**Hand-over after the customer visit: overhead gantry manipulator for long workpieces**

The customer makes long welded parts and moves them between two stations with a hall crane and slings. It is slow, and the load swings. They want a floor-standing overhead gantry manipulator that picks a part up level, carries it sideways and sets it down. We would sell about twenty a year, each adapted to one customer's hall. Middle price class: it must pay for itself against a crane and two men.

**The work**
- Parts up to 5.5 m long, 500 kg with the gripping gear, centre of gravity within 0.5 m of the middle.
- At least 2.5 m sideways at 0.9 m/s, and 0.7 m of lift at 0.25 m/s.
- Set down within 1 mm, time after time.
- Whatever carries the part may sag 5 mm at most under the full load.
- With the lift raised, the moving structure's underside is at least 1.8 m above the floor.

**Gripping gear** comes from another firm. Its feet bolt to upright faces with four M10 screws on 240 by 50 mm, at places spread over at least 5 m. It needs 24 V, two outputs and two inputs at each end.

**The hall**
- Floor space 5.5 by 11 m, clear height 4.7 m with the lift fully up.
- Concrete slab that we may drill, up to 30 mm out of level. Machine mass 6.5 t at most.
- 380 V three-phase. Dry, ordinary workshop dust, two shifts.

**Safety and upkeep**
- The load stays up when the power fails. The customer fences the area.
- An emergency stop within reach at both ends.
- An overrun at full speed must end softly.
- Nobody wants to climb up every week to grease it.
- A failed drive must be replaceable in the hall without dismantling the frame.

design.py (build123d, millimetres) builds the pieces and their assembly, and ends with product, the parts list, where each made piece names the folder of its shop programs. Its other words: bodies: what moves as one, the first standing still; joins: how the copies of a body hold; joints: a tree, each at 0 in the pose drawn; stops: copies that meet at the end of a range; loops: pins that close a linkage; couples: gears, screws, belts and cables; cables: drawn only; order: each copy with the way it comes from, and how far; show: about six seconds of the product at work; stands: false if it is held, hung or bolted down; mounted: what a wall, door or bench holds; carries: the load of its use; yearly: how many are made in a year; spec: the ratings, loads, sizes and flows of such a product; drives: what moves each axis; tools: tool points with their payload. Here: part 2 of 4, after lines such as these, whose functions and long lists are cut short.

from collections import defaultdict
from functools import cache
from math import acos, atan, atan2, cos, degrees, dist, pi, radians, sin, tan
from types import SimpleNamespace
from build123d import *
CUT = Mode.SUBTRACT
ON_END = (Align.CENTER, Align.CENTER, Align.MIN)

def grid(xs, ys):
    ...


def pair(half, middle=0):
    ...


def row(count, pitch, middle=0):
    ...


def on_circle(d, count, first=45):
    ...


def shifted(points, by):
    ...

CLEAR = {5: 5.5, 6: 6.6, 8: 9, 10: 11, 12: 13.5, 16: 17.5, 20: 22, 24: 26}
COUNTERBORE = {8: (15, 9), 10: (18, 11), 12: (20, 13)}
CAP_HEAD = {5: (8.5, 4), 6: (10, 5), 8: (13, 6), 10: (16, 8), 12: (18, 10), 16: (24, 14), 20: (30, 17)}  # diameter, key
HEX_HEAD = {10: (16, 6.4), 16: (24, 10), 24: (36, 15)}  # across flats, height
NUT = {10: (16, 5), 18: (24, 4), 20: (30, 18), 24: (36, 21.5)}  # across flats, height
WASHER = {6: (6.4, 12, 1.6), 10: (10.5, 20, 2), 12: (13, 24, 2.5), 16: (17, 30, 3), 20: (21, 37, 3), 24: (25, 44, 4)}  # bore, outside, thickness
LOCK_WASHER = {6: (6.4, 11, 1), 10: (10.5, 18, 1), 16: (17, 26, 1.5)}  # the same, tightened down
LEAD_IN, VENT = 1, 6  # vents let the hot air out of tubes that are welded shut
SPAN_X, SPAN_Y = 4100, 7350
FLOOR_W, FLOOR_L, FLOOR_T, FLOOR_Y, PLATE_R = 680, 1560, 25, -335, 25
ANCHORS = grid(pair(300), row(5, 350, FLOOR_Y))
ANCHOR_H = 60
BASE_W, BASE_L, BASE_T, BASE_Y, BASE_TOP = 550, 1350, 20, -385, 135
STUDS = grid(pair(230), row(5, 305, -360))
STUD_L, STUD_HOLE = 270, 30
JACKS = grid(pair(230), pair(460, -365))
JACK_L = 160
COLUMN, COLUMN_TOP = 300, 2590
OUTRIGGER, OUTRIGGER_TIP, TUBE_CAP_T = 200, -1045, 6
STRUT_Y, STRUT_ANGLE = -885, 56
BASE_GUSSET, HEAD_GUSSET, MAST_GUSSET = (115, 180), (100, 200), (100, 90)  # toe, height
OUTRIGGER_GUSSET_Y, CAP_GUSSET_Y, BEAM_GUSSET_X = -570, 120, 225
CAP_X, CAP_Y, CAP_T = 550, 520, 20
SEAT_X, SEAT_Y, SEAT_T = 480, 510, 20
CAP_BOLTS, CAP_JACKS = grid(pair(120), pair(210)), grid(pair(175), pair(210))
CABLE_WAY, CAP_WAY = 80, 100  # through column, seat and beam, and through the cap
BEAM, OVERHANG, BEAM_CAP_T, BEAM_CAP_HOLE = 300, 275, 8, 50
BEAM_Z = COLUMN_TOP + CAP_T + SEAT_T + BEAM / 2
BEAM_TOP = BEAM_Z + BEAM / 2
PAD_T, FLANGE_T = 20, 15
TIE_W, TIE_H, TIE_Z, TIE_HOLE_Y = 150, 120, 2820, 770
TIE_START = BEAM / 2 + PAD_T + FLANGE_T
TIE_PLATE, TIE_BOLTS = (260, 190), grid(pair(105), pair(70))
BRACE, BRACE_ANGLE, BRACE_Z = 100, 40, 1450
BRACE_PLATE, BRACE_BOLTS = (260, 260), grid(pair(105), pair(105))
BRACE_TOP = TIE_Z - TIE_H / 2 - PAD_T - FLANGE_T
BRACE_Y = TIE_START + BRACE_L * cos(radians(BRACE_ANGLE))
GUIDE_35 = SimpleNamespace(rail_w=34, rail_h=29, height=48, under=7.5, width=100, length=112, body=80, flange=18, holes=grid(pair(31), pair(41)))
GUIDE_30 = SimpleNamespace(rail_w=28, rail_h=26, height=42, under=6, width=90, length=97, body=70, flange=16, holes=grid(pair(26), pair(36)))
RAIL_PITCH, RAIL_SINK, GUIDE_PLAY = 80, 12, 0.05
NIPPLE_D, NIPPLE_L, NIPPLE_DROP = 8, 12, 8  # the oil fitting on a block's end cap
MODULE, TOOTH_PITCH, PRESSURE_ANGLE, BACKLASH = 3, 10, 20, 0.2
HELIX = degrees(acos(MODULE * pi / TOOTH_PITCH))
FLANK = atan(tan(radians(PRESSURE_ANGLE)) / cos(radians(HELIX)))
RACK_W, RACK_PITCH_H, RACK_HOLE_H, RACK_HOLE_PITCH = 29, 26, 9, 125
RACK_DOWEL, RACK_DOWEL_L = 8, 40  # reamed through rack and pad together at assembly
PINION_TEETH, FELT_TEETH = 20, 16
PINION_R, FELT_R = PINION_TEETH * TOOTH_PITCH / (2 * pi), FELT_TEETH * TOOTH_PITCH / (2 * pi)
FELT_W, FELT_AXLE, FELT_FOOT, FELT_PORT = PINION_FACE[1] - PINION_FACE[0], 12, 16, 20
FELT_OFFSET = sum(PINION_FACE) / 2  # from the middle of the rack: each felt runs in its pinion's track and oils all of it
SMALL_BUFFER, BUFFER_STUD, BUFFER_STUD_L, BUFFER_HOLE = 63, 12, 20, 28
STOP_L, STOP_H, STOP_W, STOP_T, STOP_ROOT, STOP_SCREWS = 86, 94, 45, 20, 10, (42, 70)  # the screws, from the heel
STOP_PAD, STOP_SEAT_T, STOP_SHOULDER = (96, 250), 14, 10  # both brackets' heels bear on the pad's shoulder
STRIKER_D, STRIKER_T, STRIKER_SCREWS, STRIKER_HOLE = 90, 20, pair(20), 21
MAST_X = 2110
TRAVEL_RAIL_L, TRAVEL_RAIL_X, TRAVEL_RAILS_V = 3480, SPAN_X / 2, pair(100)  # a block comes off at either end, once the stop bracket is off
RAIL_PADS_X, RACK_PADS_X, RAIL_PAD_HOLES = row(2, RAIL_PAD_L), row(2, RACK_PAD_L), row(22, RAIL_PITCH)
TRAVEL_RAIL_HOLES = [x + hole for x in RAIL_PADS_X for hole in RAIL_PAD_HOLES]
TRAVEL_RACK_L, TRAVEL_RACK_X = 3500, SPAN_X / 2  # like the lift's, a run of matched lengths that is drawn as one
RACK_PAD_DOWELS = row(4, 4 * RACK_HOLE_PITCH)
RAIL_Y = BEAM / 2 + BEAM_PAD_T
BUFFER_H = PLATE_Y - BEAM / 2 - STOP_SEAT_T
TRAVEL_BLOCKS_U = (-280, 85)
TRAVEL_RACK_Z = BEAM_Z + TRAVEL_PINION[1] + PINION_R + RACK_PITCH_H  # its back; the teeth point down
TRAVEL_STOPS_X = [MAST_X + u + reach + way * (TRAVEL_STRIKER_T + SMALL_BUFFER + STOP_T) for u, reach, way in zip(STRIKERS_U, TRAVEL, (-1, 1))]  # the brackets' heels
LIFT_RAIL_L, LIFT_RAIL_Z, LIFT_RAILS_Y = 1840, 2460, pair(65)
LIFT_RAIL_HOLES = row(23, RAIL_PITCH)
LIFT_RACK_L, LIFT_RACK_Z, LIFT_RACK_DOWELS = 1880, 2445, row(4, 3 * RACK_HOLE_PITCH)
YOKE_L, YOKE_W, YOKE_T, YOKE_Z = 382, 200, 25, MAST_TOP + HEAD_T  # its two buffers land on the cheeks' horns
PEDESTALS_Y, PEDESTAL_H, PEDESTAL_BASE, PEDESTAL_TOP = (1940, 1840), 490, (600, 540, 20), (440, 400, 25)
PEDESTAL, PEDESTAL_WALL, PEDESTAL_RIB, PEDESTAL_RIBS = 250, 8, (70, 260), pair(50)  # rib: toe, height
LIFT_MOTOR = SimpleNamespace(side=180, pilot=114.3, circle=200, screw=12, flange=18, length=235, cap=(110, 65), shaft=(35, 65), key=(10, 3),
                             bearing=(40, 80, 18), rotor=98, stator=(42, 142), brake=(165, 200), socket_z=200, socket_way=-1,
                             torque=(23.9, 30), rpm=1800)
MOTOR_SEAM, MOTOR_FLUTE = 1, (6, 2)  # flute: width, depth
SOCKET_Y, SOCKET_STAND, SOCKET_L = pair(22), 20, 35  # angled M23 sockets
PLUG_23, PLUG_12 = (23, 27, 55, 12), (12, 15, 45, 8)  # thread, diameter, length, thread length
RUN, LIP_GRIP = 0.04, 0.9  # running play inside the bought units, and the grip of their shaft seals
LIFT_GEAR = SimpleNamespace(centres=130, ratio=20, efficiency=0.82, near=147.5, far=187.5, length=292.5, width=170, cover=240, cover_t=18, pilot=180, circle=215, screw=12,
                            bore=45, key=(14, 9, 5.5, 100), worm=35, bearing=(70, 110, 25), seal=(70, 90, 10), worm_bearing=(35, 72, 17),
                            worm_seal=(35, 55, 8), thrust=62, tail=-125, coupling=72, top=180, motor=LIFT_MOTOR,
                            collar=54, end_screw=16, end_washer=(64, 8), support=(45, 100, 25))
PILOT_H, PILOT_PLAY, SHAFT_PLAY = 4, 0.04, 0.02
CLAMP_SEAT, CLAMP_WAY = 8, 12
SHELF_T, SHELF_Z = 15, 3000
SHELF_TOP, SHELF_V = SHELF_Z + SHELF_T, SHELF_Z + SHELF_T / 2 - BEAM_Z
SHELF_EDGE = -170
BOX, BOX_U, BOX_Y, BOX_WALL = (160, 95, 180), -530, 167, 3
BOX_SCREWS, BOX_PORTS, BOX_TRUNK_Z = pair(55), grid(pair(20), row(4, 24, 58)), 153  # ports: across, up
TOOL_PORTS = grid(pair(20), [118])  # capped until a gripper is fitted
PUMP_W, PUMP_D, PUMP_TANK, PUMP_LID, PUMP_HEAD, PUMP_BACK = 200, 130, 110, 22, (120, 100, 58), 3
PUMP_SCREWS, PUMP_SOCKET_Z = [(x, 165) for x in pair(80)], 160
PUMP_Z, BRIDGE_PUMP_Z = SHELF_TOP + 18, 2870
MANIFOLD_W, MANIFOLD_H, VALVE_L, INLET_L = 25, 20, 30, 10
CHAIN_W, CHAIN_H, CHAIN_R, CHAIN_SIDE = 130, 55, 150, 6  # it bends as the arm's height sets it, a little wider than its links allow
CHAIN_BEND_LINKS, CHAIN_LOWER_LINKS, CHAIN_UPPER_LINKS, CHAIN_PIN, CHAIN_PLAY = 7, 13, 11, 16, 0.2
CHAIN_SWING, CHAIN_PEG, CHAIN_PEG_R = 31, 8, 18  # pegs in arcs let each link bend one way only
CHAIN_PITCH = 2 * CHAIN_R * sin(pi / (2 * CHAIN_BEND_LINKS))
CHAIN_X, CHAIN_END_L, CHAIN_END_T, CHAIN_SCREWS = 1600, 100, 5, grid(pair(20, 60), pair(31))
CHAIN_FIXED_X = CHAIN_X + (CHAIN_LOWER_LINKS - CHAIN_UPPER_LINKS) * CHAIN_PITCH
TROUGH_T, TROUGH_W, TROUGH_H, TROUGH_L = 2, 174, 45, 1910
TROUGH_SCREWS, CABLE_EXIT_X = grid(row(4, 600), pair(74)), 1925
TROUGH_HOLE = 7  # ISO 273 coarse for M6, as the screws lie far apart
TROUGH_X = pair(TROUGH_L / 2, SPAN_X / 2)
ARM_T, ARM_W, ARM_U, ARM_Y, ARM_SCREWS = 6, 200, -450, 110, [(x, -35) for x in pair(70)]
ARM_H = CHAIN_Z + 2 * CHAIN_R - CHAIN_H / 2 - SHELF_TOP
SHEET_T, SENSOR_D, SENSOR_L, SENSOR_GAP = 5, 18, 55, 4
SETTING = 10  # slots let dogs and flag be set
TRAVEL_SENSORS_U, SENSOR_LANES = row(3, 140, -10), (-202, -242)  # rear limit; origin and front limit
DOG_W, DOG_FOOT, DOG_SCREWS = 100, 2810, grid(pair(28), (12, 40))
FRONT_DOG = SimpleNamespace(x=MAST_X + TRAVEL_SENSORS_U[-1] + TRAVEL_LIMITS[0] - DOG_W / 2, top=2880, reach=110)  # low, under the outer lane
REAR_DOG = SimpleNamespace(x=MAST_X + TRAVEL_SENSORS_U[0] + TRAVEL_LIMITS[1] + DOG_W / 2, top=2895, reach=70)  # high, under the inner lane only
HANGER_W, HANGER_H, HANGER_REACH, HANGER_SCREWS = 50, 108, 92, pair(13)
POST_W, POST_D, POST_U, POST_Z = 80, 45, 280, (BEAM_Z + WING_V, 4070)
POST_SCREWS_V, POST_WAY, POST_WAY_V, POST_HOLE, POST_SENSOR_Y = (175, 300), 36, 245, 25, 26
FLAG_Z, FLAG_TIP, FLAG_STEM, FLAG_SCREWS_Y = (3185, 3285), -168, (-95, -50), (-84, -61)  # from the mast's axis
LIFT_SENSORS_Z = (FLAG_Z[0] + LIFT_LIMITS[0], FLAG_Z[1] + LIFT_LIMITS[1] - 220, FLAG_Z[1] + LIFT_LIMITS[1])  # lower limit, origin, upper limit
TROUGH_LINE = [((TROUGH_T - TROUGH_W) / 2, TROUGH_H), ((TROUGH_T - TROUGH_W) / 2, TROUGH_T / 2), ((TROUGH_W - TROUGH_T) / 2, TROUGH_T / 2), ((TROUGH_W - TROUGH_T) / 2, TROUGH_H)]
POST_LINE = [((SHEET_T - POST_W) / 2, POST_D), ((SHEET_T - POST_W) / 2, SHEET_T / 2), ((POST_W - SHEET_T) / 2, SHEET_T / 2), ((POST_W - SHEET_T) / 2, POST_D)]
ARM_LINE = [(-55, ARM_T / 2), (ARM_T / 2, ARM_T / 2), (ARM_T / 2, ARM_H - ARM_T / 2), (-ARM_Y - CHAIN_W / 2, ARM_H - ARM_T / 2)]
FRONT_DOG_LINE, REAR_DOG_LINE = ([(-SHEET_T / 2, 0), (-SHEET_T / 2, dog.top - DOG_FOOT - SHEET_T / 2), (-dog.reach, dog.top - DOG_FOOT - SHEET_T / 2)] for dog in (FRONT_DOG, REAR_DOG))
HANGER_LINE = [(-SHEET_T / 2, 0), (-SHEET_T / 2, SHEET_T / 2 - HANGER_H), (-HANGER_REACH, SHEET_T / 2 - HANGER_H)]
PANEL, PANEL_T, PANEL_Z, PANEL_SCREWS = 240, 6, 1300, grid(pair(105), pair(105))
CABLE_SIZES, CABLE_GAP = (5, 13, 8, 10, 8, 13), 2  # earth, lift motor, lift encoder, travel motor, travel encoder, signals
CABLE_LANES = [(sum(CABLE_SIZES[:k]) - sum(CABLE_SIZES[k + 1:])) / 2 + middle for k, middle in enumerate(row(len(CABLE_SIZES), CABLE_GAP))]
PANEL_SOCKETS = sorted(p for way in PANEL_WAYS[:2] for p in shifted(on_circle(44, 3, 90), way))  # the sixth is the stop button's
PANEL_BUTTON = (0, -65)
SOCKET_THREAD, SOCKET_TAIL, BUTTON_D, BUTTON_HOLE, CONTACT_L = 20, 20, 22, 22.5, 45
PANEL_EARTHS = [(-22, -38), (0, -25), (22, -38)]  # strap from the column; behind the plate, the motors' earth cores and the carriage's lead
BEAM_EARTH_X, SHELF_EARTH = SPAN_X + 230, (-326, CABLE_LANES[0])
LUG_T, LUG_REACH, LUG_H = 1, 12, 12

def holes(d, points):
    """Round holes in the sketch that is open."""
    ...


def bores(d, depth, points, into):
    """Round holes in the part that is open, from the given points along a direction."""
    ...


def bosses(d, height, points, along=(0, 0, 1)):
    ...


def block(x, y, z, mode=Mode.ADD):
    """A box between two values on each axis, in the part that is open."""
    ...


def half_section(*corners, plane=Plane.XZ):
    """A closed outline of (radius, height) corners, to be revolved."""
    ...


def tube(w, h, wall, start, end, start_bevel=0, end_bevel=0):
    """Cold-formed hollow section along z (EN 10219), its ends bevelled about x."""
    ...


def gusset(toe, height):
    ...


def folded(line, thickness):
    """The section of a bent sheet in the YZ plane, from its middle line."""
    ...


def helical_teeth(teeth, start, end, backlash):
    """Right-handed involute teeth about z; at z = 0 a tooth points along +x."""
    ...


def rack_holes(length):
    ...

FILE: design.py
# ---------------------------------------------------------------- sheet metal

@cache
def make_trough():
    with BuildPart() as part:
        extrude(folded(TROUGH_LINE, TROUGH_T), amount=TROUGH_L / 2, both=True)
        bores(TROUGH_HOLE, TROUGH_T, [(x, y, 0) for x, y in TROUGH_SCREWS + shifted(CHAIN_SCREWS, (CHAIN_FIXED_X - TROUGH_X[0], 0))], (0, 0, 1))
        bores(CABLE_WAY, TROUGH_T, [(CABLE_EXIT_X - TROUGH_X[0], 0, 0)], (0, 0, 1))
    return part.part


@cache
def make_chain_arm():
    """Holds the chain's moving end on top, and an oil pump on its web."""
    with BuildPart() as part:
        extrude(folded(ARM_LINE, ARM_T), amount=ARM_W / 2, both=True)
        bores(CLEAR[8], ARM_T, [(x, y, 0) for x, y in ARM_SCREWS], (0, 0, 1))
        bores(6, ARM_T, [(x, 0, PUMP_Z - SHELF_TOP + z) for x, z in PUMP_SCREWS], (0, 1, 0))
        bores(6, ARM_T, [(CHAIN_X + x - MAST_X - ARM_U, y - ARM_Y, ARM_H) for x, y in CHAIN_SCREWS], (0, 0, -1))
    return part.part


def dog(line):
    with BuildPart() as part:
        extrude(folded(line, SHEET_T), amount=DOG_W / 2, both=True)
        with BuildSketch(Plane.XZ):
            with Locations(*DOG_SCREWS):
                SlotCenterToCenter(SETTING, CLEAR[6])
        extrude(amount=SHEET_T, mode=CUT)
    return part.part


@cache
def make_dog():
    return dog(FRONT_DOG_LINE)


@cache
def make_rear_dog():
    return dog(REAR_DOG_LINE)


@cache
def make_sensor_hanger():
    with BuildPart() as part:
        extrude(folded(HANGER_LINE, SHEET_T), amount=HANGER_W / 2, both=True)
        bores(CLEAR[6], SHEET_T, [(x, 0, -SHELF_T / 2) for x in HANGER_SCREWS], (0, -1, 0))
        bores(SENSOR_D + 0.5, SHEET_T, [(0, y - SHELF_EDGE, -HANGER_H) for y in SENSOR_LANES], (0, 0, 1))
    return part.part


@cache
def make_switch_post():
    """A channel along x, which is the height above the middle of the beam."""
    with BuildPart() as part:
        extrude(folded(POST_LINE, SHEET_T).moved(Pos(POST_Z[0] - BEAM_Z)), amount=POST_Z[1] - POST_Z[0], dir=(1, 0, 0))
        bores(CLEAR[8], SHEET_T, [(v, 0, 0) for v in POST_SCREWS_V], (0, 0, 1))
        bores(POST_WAY, SHEET_T, [(POST_WAY_V, 0, 0)], (0, 0, 1))
        bores(POST_HOLE, SHEET_T, [(z - BEAM_Z, 0, 0) for z in LIFT_SENSORS_Z], (0, 0, 1))
        bores(SENSOR_D + 0.5, POST_W, [(z - BEAM_Z, -POST_W / 2, POST_SENSOR_Y) for z in LIFT_SENSORS_Z], (0, 1, 0))
    return part.part


@cache
def make_flag():
    """x runs inboard from the mast's axis, and y up from the flag's screws."""
    (low, high), (left, right), top = (z - YOKE_Z - YOKE_T / 2 for z in FLAG_Z), FLAG_STEM, YOKE_T / 2 + SETTING / 2
    with BuildPart() as part:
        with BuildSketch() as outline:
            Polygon((FLAG_TIP, low), (right, low), (right, top), (left, top), (left, high), (FLAG_TIP, high), align=None)
            fillet(outline.vertices(), 5)
            with Locations(*grid(FLAG_SCREWS_Y, [0])):
                SlotCenterToCenter(SETTING, CLEAR[6], rotation=90, mode=CUT)
        extrude(amount=SHEET_T / 2, both=True)
    return part.part


@cache
def make_connector_plate():
    with BuildPart() as part:
        with BuildSketch():
            RectangleRounded(PANEL, PANEL, 10)
            holes(CLEAR[6], PANEL_SCREWS)
            holes(SOCKET_THREAD, PANEL_SOCKETS)
            holes(BUTTON_HOLE, [PANEL_BUTTON])
            holes(6, PANEL_EARTHS)
        extrude(amount=PANEL_T / 2, both=True)
    return part.part


# ---------------------------------------------------------------- bought: fasteners

@cache
def make_cap_screw(d, length):
    head, key = CAP_HEAD[d]
    with BuildPart() as part:
        revolve(half_section((0, -length), (d / 2 - 0.6, -length), (d / 2, 0.6 - length), (d / 2, 0), (head / 2, 0), (head / 2, 0.9 * d), (head / 2 - 0.1 * d, d), (0, d)), Axis.Z)
        with BuildSketch(Plane.XY.offset(d)):
            RegularPolygon(key / 2, 6, major_radius=False)
        extrude(amount=-0.55 * d, mode=CUT)
    return part.part


def hexagon(flats, height):
    with BuildPart() as part:
        with BuildSketch():
            RegularPolygon(flats / 2, 6, major_radius=False)
        extrude(amount=height)
        r, drop = 0.49 * flats, 0.06 * flats
        revolve(half_section((0, 0), (r, 0), (1.2 * r, drop), (1.2 * r, height - drop), (r, height), (0, height)), Axis.Z, mode=Mode.INTERSECT)
    return part.part


@cache
def make_hex_bolt(d, length):
    with BuildPart() as part:
        add(hexagon(*HEX_HEAD[d]))
        bosses(d, length, [(0, 0, -length)])
    return part.part


@cache
def make_nut(d):
    with BuildPart() as part:
        add(hexagon(*NUT[d]))
        Hole(d / 2)
    return part.part


@cache
def make_washer(d):
    bore, outside, thickness = WASHER[d]
    with BuildPart() as part:
        Cylinder(outside / 2, thickness, align=ON_END)
        Hole(bore / 2)
    return part.part


@cache
def make_stud():
    with BuildPart() as part:
        bosses(24, STUD_L, [(0, 0, -STUD_L)])
        chamfer(part.edges().filter_by(GeomType.CIRCLE), 0.6)
    return part.part


@cache
def make_dowel(d, length):
    with BuildPart() as part:
        Cylinder(d / 2, length, align=ON_END)
        chamfer(part.edges().filter_by(GeomType.CIRCLE), d / 10)
    return part.part


@cache
def make_anchor():
    """With its washer and nut; drawn from the floor up"""
    with BuildPart() as part:
        Cylinder(6, ANCHOR_H, align=ON_END)
        bosses(WASHER[12][1], WASHER[12][2], [(0, 0, FLOOR_T)])
        with BuildSketch(Plane.XY.offset(FLOOR_T + WASHER[12][2])):
            RegularPolygon(9, 6, major_radius=False)
        extrude(amount=10)
    return part.part


def make_key(gear):
    """DIN 6885 A, along z, standing on x = 0."""
    width, height, _, length = gear.key
    with BuildPart() as part:
        with BuildSketch(Plane.YZ):
            SlotOverall(length, width, rotation=90)
        extrude(amount=height)
    return part.part


@cache
def make_buffer(d, length):
    r, stud = d / 2, BUFFER_STUD / 2
    with BuildPart() as part:
        revolve(half_section((0, -BUFFER_STUD_L), (stud, -BUFFER_STUD_L), (stud, 0), (r, 0), (r, 0.85 * length), (0.8 * r, length), (0, length)), Axis.Z)
    return part.part


# ---------------------------------------------------------------- bought: guides and racks

def rail_section(guide, play=0):
    """Foot, waist and head, across the rail."""
    w, h = guide.rail_w / 2 + play, guide.rail_h
    side = [(w, 0), (w, 0.3 * h), (w - 4, 0.42 * h), (w - 4, 0.55 * h), (w, 0.7 * h), (w, h - 3 + play / 2), (w - 3, h + play)]
    return half_section(*side, *((-y, z) for y, z in side[::-1]), plane=Plane.YZ)


def rail(guide, length, xs):
    with BuildPart() as part:
        extrude(rail_section(guide), amount=length / 2, both=True)
        with Locations(*((x, 0, guide.rail_h) for x in xs)):
            CounterBoreHole(CLEAR[8] / 2, 7, RAIL_SINK, guide.rail_h)
    return part.part


def guide_block(guide):
    """A flanged block with its return caps, wipers and oil fitting; its origin is on the rail's foot. Its balls are not drawn"""
    with BuildPart() as part:
        block(pair(guide.body / 2), pair(guide.width / 2), (guide.height - guide.flange, guide.height))
        block(pair(guide.body / 2), pair(guide.rail_w), (guide.under, guide.height))
        block(pair(guide.length / 2 - 3), pair(guide.rail_w - 1), (guide.under, guide.height - 1))
        block(pair(guide.length / 2), pair(guide.rail_w - 3), (guide.under, guide.height - 3))
        extrude(rail_section(guide, GUIDE_PLAY), amount=guide.length, both=True, mode=CUT)
        bosses(NIPPLE_D, NIPPLE_L, [(guide.length / 2, 0, guide.height - NIPPLE_DROP)], (1, 0, 0))
        bores(10, guide.flange, [(x, y, guide.height) for x, y in guide.holes], (0, 0, -1))
    return part.part


@cache
def make_travel_rail():
    return rail(GUIDE_35, TRAVEL_RAIL_L, TRAVEL_RAIL_HOLES)


@cache
def make_lift_rail():
    return rail(GUIDE_30, LIFT_RAIL_L, LIFT_RAIL_HOLES)


@cache
def make_travel_block():
    return guide_block(GUIDE_35)


@cache
def make_lift_block():
    return guide_block(GUIDE_30)


def rack(length, dowels):
    """Along x with its back on y = 0 and its seat on z = 0; the ends follow the helix."""
    tip, root, slant = RACK_PITCH_H + MODULE, RACK_PITCH_H - 1.25 * MODULE, tan(radians(HELIX))
    half = lambda y: TOOTH_PITCH / 4 - (y - RACK_PITCH_H) * tan(FLANK)
    teeth = [(x + side * half(y), y) for x in row(length // TOOTH_PITCH, TOOTH_PITCH)[::-1] for side, y in ((1, root), (1, tip), (-1, tip), (-1, root))]
    outline = [(-length / 2, 0), (length / 2, 0), (length / 2, root), *teeth, (-length / 2, root)]
    with BuildPart() as part:
        extrude(half_section(*shifted(outline, (-slant * RACK_W / 2, 0)), plane=Plane.XY), amount=RACK_W / cos(radians(HELIX)), dir=Vector(slant, 0, 1).normalized())
        with Locations(*((x, RACK_HOLE_H, RACK_W) for x in rack_holes(length))):
            CounterBoreHole(CLEAR[8] / 2, COUNTERBORE[8][0] / 2, COUNTERBORE[8][1], RACK_W)
        bores(RACK_DOWEL, RACK_W, [(x, RACK_HOLE_H, 0) for x in dowels], (0, 0, 1))
    return part.part


@cache
def make_travel_rack():
    return rack(TRAVEL_RACK_L, [x + dowel for x in RACK_PADS_X for dowel in RACK_PAD_DOWELS])


@cache
def make_lift_rack():
    return rack(LIFT_RACK_L, LIFT_RACK_DOWELS)


@cache
def make_felt_pinion():
    with BuildPart() as part:
        add(helical_teeth(FELT_TEETH, -FELT_W / 2, FELT_W / 2, BACKLASH))
        Hole(FELT_AXLE / 2 + 0.1)
    return part.part


@cache
def make_felt_axle(stand):
    """Oil enters at its foot and comes out under the felt. The stud points to -z."""
    r, low, high = FELT_AXLE / 2, stand - FELT_W / 2 - 0.1, stand + FELT_W / 2 + 0.1
    with BuildPart() as part:
        revolve(half_section((0, -15), (5, -15), (5, 0), (9, 0), (9, low), (r, low), (r, high), (9, high), (9, high + 3), (0, high + 3)), Axis.Z)
        add(hexagon(24, FELT_FOOT))
        bosses(9, FELT_PORT, [(0, 0, FELT_FOOT / 2)], (1, 0, 0))
    return part.part


# ---------------------------------------------------------------- bought: servo motors and worm reducers

@cache
def make_bearing(bore, outside, width, rows=1):
    """From z = 0 up; two rows are a matched pair, back to back. Both rings and the balls or rollers are one body"""
    a, b = bore / 2 + RUN, outside / 2
    ring = (b - a) * 0.3
    with BuildPart() as part:
        with BuildSketch(Plane.XZ):
            with Locations(*grid((a + ring / 2, b - ring / 2), [rows * width / 2])):
                Rectangle(ring, rows * width)
            with Locations(*grid([(a + b) / 2], row(rows, width, rows * width / 2))):
                Circle((b - a) * 0.28)
        revolve(axis=Axis.Z)
    return part.part


@cache
def make_support_ring(inner):
    """A ring of the lift pinion's bearing, from z = 0 up; the outer one is drawn with its balls and seals as one body"""
    a, b, width = LIFT_GEAR.support[0] / 2, LIFT_GEAR.support[1] / 2, LIFT_GEAR.support[2]
    ring, middle = (b - a) * 0.3, (a + b) / 2
    with BuildPart() as part:
        with BuildSketch(Plane.XZ) as section:
            with Locations((a + ring / 2 if inner else b - ring / 2, width / 2)):
                Rectangle(ring, width)
            chamfer(section.vertices().group_by(Axis.X)[0 if inner else -1], 1.5)
            with Locations((middle, width / 2)):
                Circle(ring + RUN * inner, mode=CUT if inner else Mode.ADD)
            if not inner:
                with Locations(*grid([middle + RUN], pair(width / 2 - 1.5, width / 2))):
                    Rectangle(b - a - 2 * ring, 1)
        revolve(axis=Axis.Z)
    return part.part


@cache
def make_lip_seal(bore, outside, width):
    """Its lip is moulded a little smaller than the shaft."""
    a, b = bore / 2, outside / 2
    with BuildPart() as part:
        revolve(half_section((a + 0.5, 0.5), (a + 2.5, 0.5), (a + 2.5, width - 2), (b - 2, width - 2), (b - 2, 0), (b, 0), (b, width), (a + 1, width),
                             (a + 1, 4), (a - LIP_GRIP, 2.5), (a - LIP_GRIP, 1.5)), Axis.Z)
    return part.part


def motor_room(motor):
    """Radius of the stator's seat, and where the front and the rear bearing begin."""
    return motor.side / 2 - 7, 2, motor.length - motor.bearing[2] - 6


def make_motor_case(motor):
    """Flange on z = 0, body along +z, sockets on the +x face."""
    half, (cap_d, cap_h) = motor.side / 2, motor.cap
    room, front, rear = motor_room(motor)
    bore, outside, width = motor.bearing
    neck = bore / 2 + 6
    with BuildPart() as part:
        with BuildSketch():
            RectangleRounded(motor.side, motor.side, 8)
            holes(CLEAR[motor.screw], on_circle(motor.circle, 4))
        extrude(amount=motor.flange)
        with BuildSketch(Plane.XY.offset(motor.flange)) as body:
            Rectangle(motor.side, motor.side)
            chamfer(body.vertices(), 0.16 * motor.side)
            holes(2.1 * motor.screw, on_circle(motor.circle + 4, 4))
        extrude(amount=motor.length - motor.flange)
        first, last = motor.flange + 20, motor.stator[1] - 5  # the seams between the end shields and the fluted frame
        with Locations(*((0, 0, z) for z in (first, last))), PolarLocations(half, 4):
            Box(2 * MOTOR_SEAM, motor.side, MOTOR_SEAM, mode=CUT)
        with Locations((0, 0, (first + last) / 2)), PolarLocations(half, 4), Locations(*grid([0], row(4, motor.side / 7))):
            Box(2 * MOTOR_FLUTE[1], MOTOR_FLUTE[0], last - first, mode=CUT)
        bosses(motor.pilot - RUN, PILOT_H, [(0, 0, -PILOT_H)])
        bosses(cap_d, cap_h, [(0, 0, motor.length)])
        fillet(part.edges().group_by(Axis.Z)[-1], 6)
        for y in SOCKET_Y:
            block((half - 1, half + SOCKET_STAND + 14), pair(14, y), pair(14, motor.socket_z))
        bosses(PLUG_23[0], SOCKET_L, [(half + SOCKET_STAND, y, motor.socket_z) for y in SOCKET_Y], (0, 0, motor.socket_way))
        top = motor.length + cap_h - 4
        revolve(half_section((0, -PILOT_H), (bore / 2 + 1, -PILOT_H), (bore / 2 + 1, front - 1), (neck + 2, front - 1), (neck + 2, front), (outside / 2, front),
                             (outside / 2, front + width + 2), (room, front + width + 2), (room, rear - 2), (outside / 2, rear - 2), (outside / 2, rear + width),
                             (neck + 2, rear + width), (neck + 2, motor.length + 8), (cap_d / 2 - 4, motor.length + 8), (cap_d / 2 - 4, top - 2), (0, top)), Axis.Z, mode=CUT)
    return part.part


def make_motor_stator(motor):
    """The laminated stack, with the winding's heads at both ends."""
    room, (a, b), gap = motor_room(motor)[0], motor.stator, motor.rotor / 2 + 0.8
    with BuildPart() as part:
        revolve(half_section((gap, a), (gap + 3, a), (gap + 3, a - 12), (room - 6, a - 12), (room - 6, a), (room, a),
                             (room, b), (room - 6, b), (room - 6, b + 12), (gap + 3, b + 12), (gap + 3, b), (gap, b)), Axis.Z)
    return part.part


def make_motor_rotor(motor):
    """Keyed shaft, magnet pack, brake disc and code disc."""
    (d, out), (a, b), (bore, _, width) = motor.shaft, motor.stator, motor.bearing
    _, front, rear = motor_room(motor)
    r, waist = bore / 2, bore / 2 + 3
    with BuildPart() as part:
        revolve(half_section((0, -out), (d / 2 - LEAD_IN, -out), (d / 2, LEAD_IN - out), (d / 2, -PILOT_H), (r, -PILOT_H), (r, front + width + RUN),
                             (waist, front + width + RUN), (waist, a), (motor.rotor / 2, a), (motor.rotor / 2, b), (waist, b), (waist, rear - RUN), (r, rear - RUN),
                             (r, rear + width), (5, rear + width), (5, motor.length + 18), (24, motor.length + 18), (24, motor.length + 20), (0, motor.length + 20)), Axis.Z)
        block((0, d / 2 + motor.key[1]), pair(motor.key[0] / 2), (4 - out, -12))
        if motor.brake:
            bosses(motor.rotor + 20, 5, [(0, 0, motor.brake[0] + 6)])
    return part.part


def make_motor_encoder(motor):
    """The absolute encoder's board and its chips, on a collar round the code disc."""
    r, z = motor.cap[0] / 2 - 4, motor.length + 8
    with BuildPart() as part:
        revolve(half_section((r - 4, z), (r, z), (r, z + 16), (0, z + 16), (0, z + 14), (r - 4, z + 14)), Axis.Z)
        block(pair(8), pair(8), (z + 16, z + 18))
        block((16, 26), pair(10), (z + 16, z + 22))
    return part.part


@cache
def make_lift_brake():
    """Spring-applied: back plate, and the magnet with its armature, either side of the disc."""
    room, (a, b), disc = motor_room(LIFT_MOTOR)[0], LIFT_MOTOR.brake, LIFT_MOTOR.rotor / 2 + 12
    with BuildPart() as part:
        revolve(half_section((32, a), (room, a), (room, b), (32, b), (32, a + 11.2), (disc, a + 11.2), (disc, a + 5.8), (32, a + 5.8)), Axis.Z)
    return part.part


def gear_room(gear):
    """Half the housing's width, the radius of the wheel's chamber, and where the output bearing begins."""
    return gear.width / 2 - gear.cover_t, gear.centres - gear.worm + 4, gear.width / 2 + PILOT_H - 3 - gear.seal[2] - gear.bearing[2]


def about_worm(gear):
    """The plane of the worm's half section, and the worm's axis."""
    return Plane.XY.shift_origin((gear.centres, 0, 0)), Axis((gear.centres, 0, 0), (0, 1, 0))


def coupling_start(gear):
    return gear.top - gear.motor.shaft[1] - 6


def clamp_screw_at(gear):
    """Where the coupling's screw crosses the slit."""
    return Vector(gear.centres, gear.top - 34, gear.coupling / 2 - 6)


def make_reducer_housing(gear):
    """Output along z, worm along y at x = centres, motor flange on top."""
    half, chamber, _ = gear_room(gear)
    motor, end, foot = gear.motor, gear.length / 2, 0.22 * gear.length
    _, outside, width = gear.worm_bearing
    plane, axis = about_worm(gear)
    seal_y = gear.thrust + 2 * width + 2
    with BuildPart() as part:
        block((6 - gear.near, gear.far - 6), pair(end - 6), pair(half - 8))
        for x in (foot / 2 - gear.near, gear.far - foot / 2):
            for y in pair(end - foot / 2):
                block(pair(foot / 2, x), pair(foot / 2, y), pair(half))
                bores(gear.screw + 3, 20, [(x, y, half)], (0, 0, -1))
                bores(gear.screw + 3, 20, [(x, y, -half)], (0, 0, 1))
        for z in row(5, 0.4 * half):  # cooling fins
            block((-gear.near, gear.far), pair(end - foot), pair(2.5, z))
            block((foot - gear.near, gear.far - foot), pair(end), pair(2.5, z))
        Cylinder(gear.cover / 2, 2 * half)
        bosses(gear.coupling + 30, gear.top - end + 6, [(gear.centres, end - 6, 0)], (0, 1, 0))
        block(pair(motor.side / 2, gear.centres), (gear.top - 22, gear.top), pair(motor.side / 2))
        Hole(chamber)
        revolve(half_section((0, gear.tail - 3), (outside / 2 - 5, gear.tail - 3), (outside / 2 - 5, gear.tail), (outside / 2, gear.tail), (outside / 2, seal_y - 2),
                             (gear.worm_seal[1] / 2, seal_y - 2), (gear.worm_seal[1] / 2, seal_y + gear.worm_seal[2]), (gear.coupling / 2 + 4, seal_y + gear.worm_seal[2]),
                             (gear.coupling / 2 + 4, gear.top - 5), (motor.pilot / 2, gear.top - 5), (motor.pilot / 2, gear.top), (0, gear.top), plane=plane), axis, mode=CUT)
        bores(motor.screw, 22, [(gear.centres + x, gear.top, z) for x, z in on_circle(motor.circle, 4)], (0, -1, 0))
        bores(CLAMP_WAY, gear.coupling, [clamp_screw_at(gear)], (1, 0, 0))  # the key reaches the coupling's screw here
    return part.part


def make_reducer_cover(gear):
    """Bearing cover with its pilot, its own eight screws, and four tapped holes for mounting. Its eccentric seat is drawn centred"""
    half, chamber, seat = gear_room(gear)
    face, (_, outside, width), seal = gear.width / 2, gear.bearing, gear.seal[1] / 2
    heads = [(x, y, face) for x, y in on_circle((gear.cover + gear.pilot) / 2, 8, 22.5)]
    with BuildPart() as part:
        revolve(half_section((outside / 2, seat), (chamber, seat), (chamber, half), (gear.cover / 2, half), (gear.cover / 2, face), (gear.pilot / 2, face),
                             (gear.pilot / 2, face + PILOT_H), (gear.pilot / 2 - 7, face + PILOT_H), (gear.pilot / 2 - 7, face), (seal + 6, face), (seal + 6, face + PILOT_H),
                             (seal, face + PILOT_H), (seal, seat + width), (outside / 2, seat + width)), Axis.Z)
        bores(gear.screw, gear.cover_t, [(x, y, face) for x, y in on_circle(gear.circle, 4)], (0, 0, -1))
        bores(1.4 * gear.screw, 8, heads, (0, 0, -1))
        bosses(1.2 * gear.screw, 7, [(x, y, z - 8) for x, y, z in heads])
        with BuildSketch(Plane.XY.offset(face - 1)):
            with Locations(*((x, y) for x, y, _ in heads)):
                RegularPolygon(0.35 * gear.screw, 6)
        extrude(amount=-4, mode=CUT)
    return part.part


def make_worm_wheel(gear):
    """Bronze wheel on its hollow, keyed output shaft."""
    seat = gear_room(gear)[2] - RUN
    r, rim, end, journal = gear.centres - gear.worm - 0.5, 0.6 * gear.worm, gear.width / 2 + PILOT_H, gear.bearing[0] / 2
    key_w, key_h, key_depth, _ = gear.key
    side = [(gear.bore / 2, end - LEAD_IN), (gear.bore / 2 + LEAD_IN, end), (journal, end), (journal, seat), (journal + 4, seat), (journal + 4, rim / 2), (r - 15, rim / 2), (r - 15, rim), (r, rim)]
    with BuildPart() as part:
        revolve(half_section(*side, *((x, -z) for x, z in side[::-1])), Axis.Z)
        block((0, gear.bore / 2 - key_depth + key_h + 0.3), pair(key_w / 2 + 0.01), pair(end), CUT)
    return part.part

def make_worm(gear):
    """With the clamp coupling for the motor's keyed shaft. Worm and wheel are drawn at their pitch circles"""
    (bore, _, width), motor = gear.worm_bearing, gear.motor
    plane, axis = about_worm(gear)
    r, low, high, grip, top = bore / 2, gear.tail + width + RUN, gear.thrust - RUN, coupling_start(gear), gear.top - PILOT_H - 3
    with BuildPart() as part:
        revolve(half_section((0, gear.tail), (r, gear.tail), (r, low), (r + 3, low), (r + 3, 10 - high), (gear.worm, 14 - high), (gear.worm, high - 14), (r + 3, high - 10),
                             (r + 3, high), (r, high), (r, grip), (gear.coupling / 2, grip), (gear.coupling / 2, top), (motor.shaft[0] / 2, top),
                             (motor.shaft[0] / 2, grip + 5), (0, grip + 5), plane=plane), axis)
        block(pair(motor.key[0] / 2, gear.centres), (grip + 5, top), pair(motor.shaft[0] / 2 + motor.key[1] + 0.3), CUT)
        block(pair(1, gear.centres), (grip + 5, top), (0, gear.coupling), CUT)
        bores(6, gear.coupling, [clamp_screw_at(gear)], (-1, 0, 0))
        bores(CLEAR[6], gear.coupling, [clamp_screw_at(gear)], (1, 0, 0))
        bores(11, gear.coupling, [clamp_screw_at(gear) + (CLAMP_SEAT, 0, 0)], (1, 0, 0))
    return part.part


# ---------------------------------------------------------------- bought: chain, pumps and electrics

def chain_sides(outline, inset):
    """The pair of side plates of a link, so far inside the chain's width."""
    for y in (CHAIN_W / 2 - inset, inset + CHAIN_SIDE - CHAIN_W / 2):
        extrude(outline.moved(Pos(0, y, 0)), amount=CHAIN_SIDE, dir=(0, -1, 0))


def chain_pivots(xs):
    """Pins and stop pegs on the outside of an inner link."""
    for side in (-1, 1):
        y = side * (CHAIN_W / 2 - CHAIN_SIDE - CHAIN_PLAY)
        bosses(CHAIN_PIN, CHAIN_SIDE - 2, [(x, y, 0) for x in xs], (0, side, 0))
        bosses(CHAIN_PEG, CHAIN_SIDE / 2, [(x, y, z) for x in xs for z in pair(CHAIN_PEG_R)], (0, side, 0))


def chain_link(inset):
    """From a pin at the origin to the next along x: two side plates and two crossbars."""
    with BuildSketch(Plane.XZ) as outline:
        with Locations((CHAIN_PITCH / 2, 0)):
            SlotCenterToCenter(CHAIN_PITCH, CHAIN_H)
    with BuildPart() as part:
        chain_sides(outline.sketch, inset)
        for z in pair(CHAIN_H / 2 - 2.5):
            block(pair(11, CHAIN_PITCH / 2), pair(CHAIN_W / 2 - inset - CHAIN_SIDE), pair(2.5, z))
    return part.part


@cache
def make_inner_link():
    with BuildPart() as part:
        add(chain_link(CHAIN_SIDE + CHAIN_PLAY))
        chain_pivots((0, CHAIN_PITCH))
    return part.part


@cache
def make_outer_link():
    with BuildPart() as part:
        add(chain_link(0))
        bores(CHAIN_PIN + CHAIN_PLAY, CHAIN_W, [(x, -CHAIN_W / 2, 0) for x in (0, CHAIN_PITCH)], (0, 1, 0))
        with BuildSketch(Plane.XZ):
            for x, swing in ((0, CHAIN_SWING), (CHAIN_PITCH, -CHAIN_SWING)):
                for start in (90, 270):
                    with BuildLine(mode=Mode.PRIVATE) as arc:
                        CenterArc((x, 0), CHAIN_PEG_R, start, swing)
                    SlotArc(arc.edge(), CHAIN_PEG + CHAIN_PLAY)
        extrude(amount=(CHAIN_W - CHAIN_SIDE) / 2, both=True, mode=CUT)
    return part.part


@cache
def make_chain_bracket():
    """Takes the last link on its pins at the origin, and is screwed down by its floor."""
    inset, foot = CHAIN_SIDE + CHAIN_PLAY, -CHAIN_H / 2
    with BuildSketch(Plane.XZ) as outline:
        Circle(CHAIN_H / 2)
        Polygon((0, foot), (CHAIN_END_L, foot), (CHAIN_END_L, foot + 15), (0, -foot), align=None)
    with BuildPart() as part:
        chain_sides(outline.sketch, inset)
        block((CHAIN_H / 2 + 3, CHAIN_END_L), pair(CHAIN_W / 2 - inset), (foot, foot + CHAIN_END_T))
        bores(CLEAR[6], CHAIN_END_T, [(x, y, foot) for x, y in CHAIN_SCREWS], (0, 0, 1))
        comb = -max(CABLE_SIZES) / 2 - 0.5  # each cable is tied to a tooth
        for y in CABLE_LANES:
            block((CHAIN_END_L - 10, CHAIN_END_L), pair(4.5, y), (foot, comb))
        chain_pivots([0])
    return part.part


@cache
def make_pump_head():
    """Lid, control box and back plate; the back is on y = 0 and the tank's bottom on z = 0."""
    top, (w, d, h) = PUMP_TANK + PUMP_LID, PUMP_HEAD
    with BuildPart() as part:
        with BuildSketch(Plane.XY.offset(PUMP_TANK)):
            with Locations((0, PUMP_D / 2)):
                RectangleRounded(PUMP_W, PUMP_D, 10)
        extrude(amount=PUMP_LID)
        with BuildSketch(Plane.XY.offset(top)):
            with Locations((0, d / 2 + 10)):
                RectangleRounded(w, d, 8)
        extrude(amount=h)
        block(pair(PUMP_W / 2 - 10), (0, PUMP_BACK), (top, top + h - 12))
        block(pair(42), (d + 8, d + 10), (top + 12, top + h - 10), CUT)  # display
        bosses(30, 12, [(x, PUMP_D - 25, top) for x in pair(PUMP_W / 2 - 20)])  # filler and gauge
        bosses(PLUG_12[0], w + 2 * PLUG_12[3], [(-w / 2 - PLUG_12[3], PUMP_D / 2, PUMP_SOCKET_Z)], (1, 0, 0))
        bosses(10, PUMP_W + 2 * INLET_L, [(-PUMP_W / 2 - INLET_L, PUMP_D / 2, top - PUMP_LID / 2)], (1, 0, 0))  # two outlets; the spare one is plugged
        bosses(40, PUMP_TANK - 15, [(0, PUMP_D / 2, 15)])  # gear pump and strainer
        bores(CLEAR[6], PUMP_BACK, [(x, 0, z) for x, z in PUMP_SCREWS], (0, 1, 0))
    return part.part


@cache
def make_pump_tank():
    with BuildPart() as part:
        with BuildSketch():
            with Locations((0, PUMP_D / 2)):
                RectangleRounded(PUMP_W - 24, PUMP_D - 14, 12)
        extrude(amount=PUMP_TANK)
        offset(amount=-3, openings=part.faces().sort_by(Axis.Z)[-1])
    return part.part


def make_manifold(size):
    """Oil comes in at the +x end and leaves by the metering valves, which point to -y."""
    with BuildPart() as part:
        Box(size.length, MANIFOLD_W, MANIFOLD_H)
        bosses(10, INLET_L, [(size.length / 2, 0, 0)], (1, 0, 0))
        bosses(11, VALVE_L, [(x, 0, 0) for x in size.valves], (0, -1, 0))
        bores(CLEAR[5], MANIFOLD_H, [(x, 0, -MANIFOLD_H / 2) for x in size.screws], (0, 0, 1))
    return part.part


@cache
def make_junction_box():
    """Ten M12 sockets and one M23 in its +x wall; the lid is on both broad sides."""
    w, d, h = BOX
    with BuildPart() as part:
        Box(w, d, h, align=ON_END)
        fillet(part.edges().filter_by(Axis.Y), 6)
        block(pair(w / 2 - BOX_WALL), pair(d / 2 - BOX_WALL), (12, h - BOX_WALL), CUT)
        for side in (-1, 1):
            bores(9, 1.5, [(x, side * d / 2, z) for x, z in grid(pair(w / 2 - 12), (12, h - 12))], (0, -side, 0))
        bosses(PLUG_12[0], PLUG_12[3], [(w / 2, y, z) for y, z in BOX_PORTS + TOOL_PORTS], (1, 0, 0))
        bosses(PLUG_23[0], PLUG_23[3], [(w / 2, 0, BOX_TRUNK_Z)], (1, 0, 0))
        bores(6, 12, [(x, 0, 0) for x in BOX_SCREWS], (0, 0, 1))
    return part.part


@cache
def make_terminal_rail():
    """Twenty terminals on a 35 mm top-hat rail (EN 60715), across the junction box."""
    with BuildPart() as part:
        block(pair(BOX[0] / 2 - BOX_WALL), pair(3.75), pair(17.5, BOX[2] / 2))
        with Locations(*((x, 0, BOX[2] / 2) for x in row(20, 6))):
            Box(5.2, 50, 48)
    return part.part


@cache
def make_plug(thread, d, length, depth):
    """A keyed round plug; its coupling nut begins at z = 0, and the cable leaves along +z."""
    r = d / 2
    with BuildPart() as part:
        revolve(half_section((thread / 2, 0), (r, 0), (r, 0.35 * length), (r - 1, 0.37 * length), (r - 1, 0.75 * length), (0.6 * r, length), (0, length), (0, depth), (thread / 2, depth)), Axis.Z)
    return part.part


@cache
def make_socket_cap():
    thread, d, _, depth = PLUG_12
    with BuildPart() as part:
        Cylinder(d / 2, depth + 3, align=ON_END)
        bores(thread, depth, [(0, 0, 0)], (0, 0, 1))
    return part.part


@cache
def make_sensor():
    """Its face is on z = 0."""
    with BuildPart() as part:
        Cylinder(SENSOR_D / 2, SENSOR_L, align=ON_END)
        bosses(9, 3, [(0, 0, SENSOR_L)])
    return part.part


@cache
def make_panel_socket():
    with BuildPart() as part:
        add(hexagon(25, 5))
        bosses(SOCKET_THREAD, SOCKET_TAIL, [(0, 0, -SOCKET_TAIL)])
        bosses(PLUG_23[0], 20, [(0, 0, 5)])
        bores(19, 14, [(0, 0, 25)], (0, 0, -1))
    return part.part


@cache
def make_lock_washer(d):
    """DIN 6798 A; its teeth bite through to bare metal."""
    bore, outside, thickness = LOCK_WASHER[d]
    with BuildPart() as part:
        Cylinder(outside / 2, thickness, align=ON_END)
        Hole(bore / 2)
        with PolarLocations(outside / 2, 12):
            Box((outside - bore) / 2, 0.6, 3 * thickness, mode=CUT)
    return part.part


@cache
def make_earth_lug():
    """A ring, with its crimp barrel turned up along z."""
    with BuildPart() as part:
        Cylinder(6, LUG_T, align=ON_END)
        block((0, LUG_REACH), pair(2.5), (0, LUG_T))
        bosses(5, LUG_H, [(LUG_REACH, 0, 0)])
        bores(6.4, LUG_T, [(0, 0, 0)], (0, 0, 1))
    return part.part


@cache
def make_grommet(hole, grip):
    """Lines a cable way: its flange lies on z = 0, and its barb under the walls that it grips."""
    r, low = hole / 2, -grip
    with BuildPart() as part:
        revolve(half_section((r - 3, 0), (r - 1, 2), (r + 5, 2), (r + 5, 0), (r, 0), (r, low), (r + 1, low), (r - 1, low - 3), (r - 3, low - 3)), Axis.Z)
    return part.part


@cache
def make_stop_button():
    with BuildPart() as part:
        revolve(half_section((0, -20), (BUTTON_D / 2, -20), (BUTTON_D / 2, 0), (15, 0), (15, 10), (10, 12), (10, 20), (20, 22), (20, 30), (14, 35), (0, 36)), Axis.Z)
    return part.part


@cache
def make_contact_block():
    """Two break contacts behind the ring nut that holds the button; it begins at z = 0."""
    with BuildPart() as part:
        Cylinder(15, 18, align=ON_END)
        block(pair(15), pair(11), (18, CONTACT_L))
        bores(BUTTON_D, 17, [(0, 0, 0)], (0, 0, 1))
    return part.part


@cache
def make_pedestal():
    """A robot pedestal, lent as a test weight."""
    half, floor, under = PEDESTAL / 2, PEDESTAL_BASE[2], PEDESTAL_H - PEDESTAL_TOP[2]
    rib = gusset(*PEDESTAL_RIB)
    with BuildPart() as part:
        Box(*PEDESTAL_BASE, align=ON_END)
        add(tube(PEDESTAL, PEDESTAL, PEDESTAL_WALL, floor, under))
        with Locations((0, 0, under)):
            Box(*PEDESTAL_TOP, align=ON_END)
        with PolarLocations(half, 4), Locations(*((0, y, floor) for y in PEDESTAL_RIBS)):
            add(rib, rotation=(90, 0, 0))
        Hole(CAP_WAY / 2)
    return part.part


# ---------------------------------------------------------------- where each copy goes, and how it gets there

EAST, INBOARD, UP = Vector(1, 0, 0), Vector(0, 1, 0), Vector(0, 0, 1)
WEST, OUTBOARD, DOWN = -EAST, -INBOARD, -UP
CLEAR_OF, CLEAR_OF_CAGE = 160, 350  # a screw that goes in among tall neighbours starts so far out
places, bodies, order = defaultdict(list), defaultdict(list, frame=[]), []
joins, joints, loops, couples, stops, drives, cables = [], [], [], [], [], [], []


def on_carriage(uv, y):
    return Vector(MAST_X + uv[0], y, BEAM_Z + uv[1])


def weld(new, *others):
    """MAG fillet welds between each new copy and each of the others."""
    joins.extend([a, b, "weld"] for a in new for b in others)


class End:
    """One end of the machine. Places are given for the near end; the far end mirrors them."""

    def __init__(self, name, side):
        self.name, self.side = name, side
        self.carriage, self.mast = f"{name} carriage", f"{name} mast"

    def point(self, p):
        p = Vector(p)
        return Vector(p.X, p.Y if self.side > 0 else SPAN_Y - p.Y, p.Z)

    def way(self, v):
        v = Vector(v)
        return Vector(v.X, self.side * v.Y, v.Z)

    def put(self, piece, body, origins, z=UP, x=None, even="y", turn=0):
        """Copies with their z and x along the given ways; the piece is its own mirror image along its axis `even`."""
        x = self.way(x or (INBOARD if abs(z.X) > 0.5 else EAST)) * (self.side if even == "x" else 1)
        z = self.way(z) * (self.side if even == "z" else 1)
        names = []
        for origin in origins:
            places[piece].append(Location(Plane(self.point(origin), x, z)) * Rot(0, 0, turn))
            names.append(f"{piece}-{len(places[piece])}")
        bodies[body] += names
        return names

    def step(self, steps, names, *moves):
        """The copies come in along these moves, which are given from their place outward."""
        moves = [self.way(m) for m in moves]
        way = {"path": [list(m) for m in moves]} if len(moves) > 1 else {"from": list(moves[0].normalized()), "travel": moves[0].length}
        steps.append({"put": names, **way})
        return names

    def fit(self, steps, piece, body, origins, z=UP, x=None, even="y", way=None, travel=100, singly=False):
        names = self.put(piece, body, origins, z, x, even)
        for some in [[name] for name in names] if singly else [names]:
            self.step(steps, some, (way or z) * travel)
        return names

    def screws(self, steps, d, length, body, origins, head, washers=False, singly=False, clear=CLEAR_OF):
        if washers:
            self.fit(steps, f"Washer M{d}", body, origins, head, travel=clear if singly else 20, singly=singly)
            origins = [Vector(p) + head * WASHER[d][2] for p in origins]
        return self.fit(steps, f"Screw M{d}x{length}", body, origins, head, travel=length + (clear if singly else 5), singly=singly)

    def group(self, steps, name, own, *moves):
        steps.append({"group": f"{self.name} {name}", "steps": own})
        self.step(steps, [f"@{self.name} {name}"], *moves)

    def gussets(self, steps, piece, body, heels, toe, up, *welded_to):
        weld(self.fit(steps, piece, body, heels, toe.cross(up), toe, "z", (toe + up).normalized()), *welded_to)

    def joint(self, name, kind, on, moves, at, axis, **more):
        joints.append({"name": f"{self.name} {name}", "type": kind, "on": on, "moves": moves, "at": list(self.point(at)), "axis": list(axis), **more})
        return joints[-1]["name"]


NEAR, FAR = ENDS = End("near", 1), End("far", -1)


def stand_column(end, x):
    """A floor plate with its studs, and the welded column levelled on it."""
    at = lambda points, z: [(x + dx, y, z) for dx, y in points]
    end.fit(order, "Floor plate", "frame", [(x, FLOOR_Y, 0)], even="x")
    end.fit(order, "Anchor", "frame", at(ANCHORS, 0))
    end.fit(order, "Stud", "frame", at(STUDS, STUD_L + 1))
    under = BASE_TOP - BASE_T - WASHER[24][2]  # a washer on each levelling nut bridges the base plate's wide hole
    end.fit(order, "Nut M24", "frame", at(STUDS, under - NUT[24][1]), travel=200)
    end.fit(order, "Washer M24", "frame", at(STUDS, under), travel=200)
    own, knee = [], BASE_TOP + OUTRIGGER
    [base] = end.fit(own, "Base plate", "frame", [(x, BASE_Y, BASE_TOP - BASE_T)], even="x")
    [column] = end.fit(own, "Rear column" if x else "Front column", "frame", [(x, 0, 0)])
    [foot] = end.fit(own, "Outrigger", "frame", [(x, -COLUMN / 2, knee - OUTRIGGER / 2)], OUTBOARD, even="x", way=UP, travel=300)
    weld([column, foot], base)
    weld([foot], column)
    weld(end.fit(own, "Outrigger cap", "frame", [(x, OUTRIGGER_TIP + TUBE_CAP_T, knee - OUTRIGGER / 2)], OUTBOARD), foot)
    rake = Vector(0, cos(radians(STRUT_ANGLE)), sin(radians(STRUT_ANGLE)))
    weld(end.fit(own, "Strut", "frame", [(x, STRUT_Y, knee)], rake, even="x", way=(OUTBOARD + UP).normalized(), travel=300), foot, column)
    [cap] = end.fit(own, "Column cap", "frame", [(x, 0, COLUMN_TOP)])
    weld([cap], column)
    for toe in (EAST, WEST):
        end.gussets(own, "Base gusset", "frame", [(x + toe.X * COLUMN / 2, 0, BASE_TOP)], toe, UP, base, column)
        end.gussets(own, "Base gusset", "frame", [(x + toe.X * OUTRIGGER / 2, OUTRIGGER_GUSSET_Y, BASE_TOP)], toe, UP, base, foot)
        end.gussets(own, "Head gusset", "frame", [(x + toe.X * COLUMN / 2, y, COLUMN_TOP) for y in pair(CAP_GUSSET_Y)], toe, DOWN, cap, column)
    for toe in (INBOARD, OUTBOARD):
        end.gussets(own, "Head gusset", "frame", [(x, toe.Y * COLUMN / 2, COLUMN_TOP)], toe, DOWN, cap, column)
    weld(end.fit(own, "Brace pad", "frame", [(x, COLUMN / 2, BRACE_Z)], INBOARD), column)
    end.group(order, "rear column" if x else "front column", own, UP * 300)
    end.fit(order, "Jack bolt", "frame", at(JACKS, FLOOR_T + JACK_L), travel=320, singly=True)
    end.fit(order, "Washer M24", "frame", at(STUDS, BASE_TOP), travel=160)
    for k in range(2):
        end.fit(order, "Nut M24", "frame", at(STUDS, BASE_TOP + WASHER[24][2] + k * NUT[24][1]), travel=160)


def fit_stops(end, heel, way):
    """A bracket and its buffer at the end of each travel rail, pointing the given way; the lower buffer comes back."""
    at = lambda along, height: [Vector(heel, BEAM / 2 + STOP_SEAT_T + height, BEAM_Z + v) + way * along for v in TRAVEL_RAILS_V]
    across = way.cross(INBOARD) * end.side
    end.fit(order, "Stop bracket", "frame", [p - across * (STOP_W / 2) for p in at(STOP_L / 2, STOP_H / 2)], across, way, way=INBOARD)
    end.screws(order, 12, 30, "frame", [p for x in STOP_SCREWS for p in at(x, STOP_T)], INBOARD)
    return end.fit(order, "Small buffer", "frame", at(STOP_T, BUFFER_H), way, travel=BUFFER_STUD_L + 5)[0]


def fit_striker(end, steps, origin, out, along):
    """A striker on an edge of the carriage, which runs along the given way."""
    [striker] = end.fit(steps, "Striker", end.carriage, [origin], out, along, travel=40)
    end.screws(steps, 8, 25, end.carriage, [origin + along * s + out * (STRIKER_T - COUNTERBORE[8][1]) for s in STRIKER_SCREWS], out, singly=True)
    return striker


def drive_pins(end, steps, piece, body, origins, out, host):
    """Dowels that are driven into reamed holes of the host."""
    joins.extend([pin, host, "press"] for pin in end.fit(steps, piece, body, origins, out, travel=50))


def fit_earth(end, steps, body, at, out, toward):
    """Serrated washer, ring lug and screw; the place where the lead leaves the lug comes back."""
    ring = Vector(at) + out * LOCK_WASHER[6][2]
    end.fit(steps, "Lock washer M6", body, [at], out, travel=20)
    end.fit(steps, "Earth lug", body, [ring], out, toward, travel=20)
    end.fit(steps, "Earth screw", body, [ring + out * LUG_T], out, travel=20)
    return ring + toward * LUG_REACH + out * LUG_H


def lay_beam(end):
    """The welded end beam with its rails, racks, blocks and troughs, bolted on two columns."""
    own, face, rack_screws_z = [], BEAM / 2, TRAVEL_RACK_Z - RACK_HOLE_H
    [beam] = end.fit(own, f"{end.name.title()} beam", "frame", [(0, 0, BEAM_Z)], EAST, INBOARD, "x", UP)
    for x, out in ((0, WEST), (SPAN_X, EAST)):
        weld(end.fit(own, "Beam cap", "frame", [(x + out.X * (OVERHANG - BEAM_CAP_T), 0, BEAM_Z)], out), beam)
        [seat] = end.fit(own, "Beam seat", "frame", [(x, 0, COLUMN_TOP + CAP_T + SEAT_T / 2)], DOWN * out.X, -out, "z", DOWN)
        weld([seat], beam)
        end.gussets(own, "Head gusset", "frame", [(g, -face, BEAM_Z - face) for g in pair(BEAM_GUSSET_X, x)], OUTBOARD, UP, seat, beam)
        end.gussets(own, "Head gusset", "frame", [(x + out.X * BEAM_GUSSET_X, face, BEAM_Z - face)], INBOARD, UP, seat, beam)
    weld(end.fit(own, "Tie pad", "frame", [(x, face, TIE_Z) for x in (0, SPAN_X)], INBOARD), beam)
    for heel, way in zip(TRAVEL_STOPS_X, (EAST, WEST)):
        weld(end.fit(own, "Stop pad", "frame", [Vector(heel, face, BEAM_Z) + way * (STOP_PAD[0] / 2 - STOP_SHOULDER)], INBOARD, way), beam)
    weld(end.fit(own, "Travel rail pad", "frame", [(TRAVEL_RAIL_X + x, face, BEAM_Z + v) for x, v in grid(RAIL_PADS_X, TRAVEL_RAILS_V)], INBOARD, WEST, "x", singly=True), beam)
    rack_pads = end.fit(own, "Travel rack pad", "frame", [(TRAVEL_RACK_X + x, face, rack_screws_z) for x in RACK_PADS_X], INBOARD, EAST, "x", singly=True)
    weld(rack_pads, beam)
    end.fit(own, "Travel rail", "frame", [(TRAVEL_RAIL_X, RAIL_Y, BEAM_Z + v) for v in TRAVEL_RAILS_V], INBOARD)
    end.screws(own, 8, 30, "frame", [(TRAVEL_RAIL_X + x, RAIL_Y + GUIDE_35.rail_h - RAIL_SINK, BEAM_Z + v) for x, v in grid(TRAVEL_RAIL_HOLES, TRAVEL_RAILS_V)], INBOARD)
    [end.travel_rack] = end.fit(own, "Travel rack", "frame", [(TRAVEL_RACK_X, RAIL_Y, TRAVEL_RACK_Z)], INBOARD, EAST, "x")
    end.screws(own, 8, 35, "frame", [(TRAVEL_RACK_X + x, RAIL_Y + RACK_W - COUNTERBORE[8][1], rack_screws_z) for x in rack_holes(TRAVEL_RACK_L)], INBOARD)
    for pad, middle in zip(rack_pads, RACK_PADS_X):
        drive_pins(end, own, "Rack dowel", "frame", [(TRAVEL_RACK_X + middle + x, RAIL_Y + RACK_W - RACK_DOWEL_L, rack_screws_z) for x in RACK_PAD_DOWELS], INBOARD, pad)
    for u in TRAVEL_BLOCKS_U[::-1]:
        blocks = end.put("Travel block", end.carriage, [on_carriage((u, v), RAIL_Y) for v in TRAVEL_RAILS_V], INBOARD, EAST if u < 0 else WEST)
        end.step(own, blocks, WEST * (MAST_X + u - TRAVEL_RAIL_X + (TRAVEL_RAIL_L + GUIDE_35.length) / 2 + 1), INBOARD * 200)
    for x, way in zip(TROUGH_X, (EAST, WEST)):
        end.fit(own, "Trough", "frame", [(x, 0, BEAM_TOP)], UP, way)
    end.screws(own, 6, 10, "frame", [(x + dx, y, BEAM_TOP + TROUGH_T) for x in TROUGH_X for dx, y in TROUGH_SCREWS], UP)
    end.fit(own, "Trough grommet", "frame", [(CABLE_EXIT_X, 0, BEAM_TOP + TROUGH_T)], travel=40)
    end.fit(own, "Seat grommet", "frame", [(SPAN_X, 0, COLUMN_TOP + CAP_T)], DOWN, travel=40)
    for piece, size in (("Dog", FRONT_DOG), ("Rear dog", REAR_DOG)):
        end.fit(own, piece, "frame", [(size.x, -face, DOG_FOOT)], even="x", way=OUTBOARD)
        end.screws(own, 6, 16, "frame", [(size.x + x, -face - SHEET_T, DOG_FOOT + z) for x, z in DOG_SCREWS], OUTBOARD, washers=True)
    end.beam_earth = fit_earth(end, own, "frame", (BEAM_EARTH_X, 0, BEAM_TOP), UP, EAST)
    end.group(order, "beam", own, UP * 200)
    at = lambda points, z: [(x + dx, y, z) for x in (0, SPAN_X) for dx, y in points]
    end.fit(order, "Cap jack", "frame", at(CAP_JACKS, COLUMN_TOP + CAP_T + 70), travel=30)
    end.screws(order, 20, 70, "frame", at(CAP_BOLTS, COLUMN_TOP + CAP_T + SEAT_T), UP)
    end.fit(order, "Washer M20", "frame", at(CAP_BOLTS, COLUMN_TOP), DOWN, travel=HEAD_GUSSET[1] + CLEAR_OF, singly=True)
    end.fit(order, "Nut M20", "frame", at(CAP_BOLTS, COLUMN_TOP - WASHER[20][2]), DOWN, travel=HEAD_GUSSET[1] + CLEAR_OF, singly=True)


def hang_tie(x):
    """A tie between the end beams, and its two knee braces."""
    own, under = [], TIE_Z - TIE_H / 2 - PAD_T
    [tie] = NEAR.fit(own, "Tie", "frame", [(x, SPAN_Y / 2, TIE_Z)], OUTBOARD)
    [short] = NEAR.fit(own, "Tie end", "frame", [(x, SPAN_Y / 2, TIE_Z)], OUTBOARD, way=INBOARD)
    weld([short], tie)
    for end, length in zip(ENDS, (tie, short)):
        weld(end.fit(own, "Tie flange", "frame", [(x, TIE_START, TIE_Z)], OUTBOARD), length)
        weld(end.fit(own, "Brace pad", "frame", [(x, BRACE_Y, under)], way=DOWN), tie)
    (FAR if x else NEAR).group(order, "tie", own, UP * 300)
    slope = Vector(0, cos(radians(BRACE_ANGLE)), sin(radians(BRACE_ANGLE)))
    for end in ENDS:
        end.screws(order, 16, 35, "frame", [(x + dx, TIE_START, TIE_Z + z) for dx, z in TIE_BOLTS], INBOARD, washers=True)
        own = []
        [brace] = end.fit(own, "Brace", "frame", [(x, TIE_START, BRACE_Z)], slope, even="x")
        weld(end.fit(own, "Brace flange", "frame", [(x, TIE_START, BRACE_Z)], OUTBOARD), brace)
        weld(end.fit(own, "Brace flange", "frame", [(x, BRACE_Y, BRACE_TOP)]), brace)
        end.group(order, "rear brace" if x else "front brace", own, (INBOARD + DOWN) * 200)
        end.screws(order, 16, 35, "frame", [(x + dx, TIE_START, BRACE_Z + z) for dx, z in BRACE_BOLTS], INBOARD, washers=True, singly=True)
        end.screws(order, 16, 35, "frame", [(x + dx, BRACE_Y + y, BRACE_TOP) for dx, y in BRACE_BOLTS], DOWN, washers=True)


def fit_felt(end, steps, axis, uv, y, out, port, toward, axle, stand):
    """A felt oiling pinion on its axle, turned into mesh; its middle stands so far from the plate."""
    foot, body = on_carriage(uv, y), f"{end.name} {axis} felt"
    turn = degrees(-FELT_OFFSET * tan(radians(HELIX)) / FELT_R)
    [felt] = end.put("Felt pinion", body, [foot + out * stand], out, toward, turn=turn)
    end.step(steps, end.put(axle, end.carriage, [foot], out, port) + [felt], out * 40)
    return end.joint(f"{axis} felt", "hinge", end.carriage, body, foot + out * stand, INBOARD), felt


def fit_sensors(end, steps, faces, back, sheet):
    """Sensors that pass through a sheet so far behind their faces, with a nut on each side."""
    end.fit(steps, "Sensor", end.carriage, faces, back, way=-back, travel=60)
    end.fit(steps, "Sensor nut", end.carriage, [p + back * (sheet - NUT[18][1]) for p in faces], back, way=-back, travel=60)
    nuts = end.put("Sensor nut", end.carriage, [p + back * (sheet + SHEET_T) for p in faces], back)
    end.step(steps, nuts, back * (SENSOR_L + 5 - sheet), (INBOARD if back == EAST else OUTBOARD) * 60)
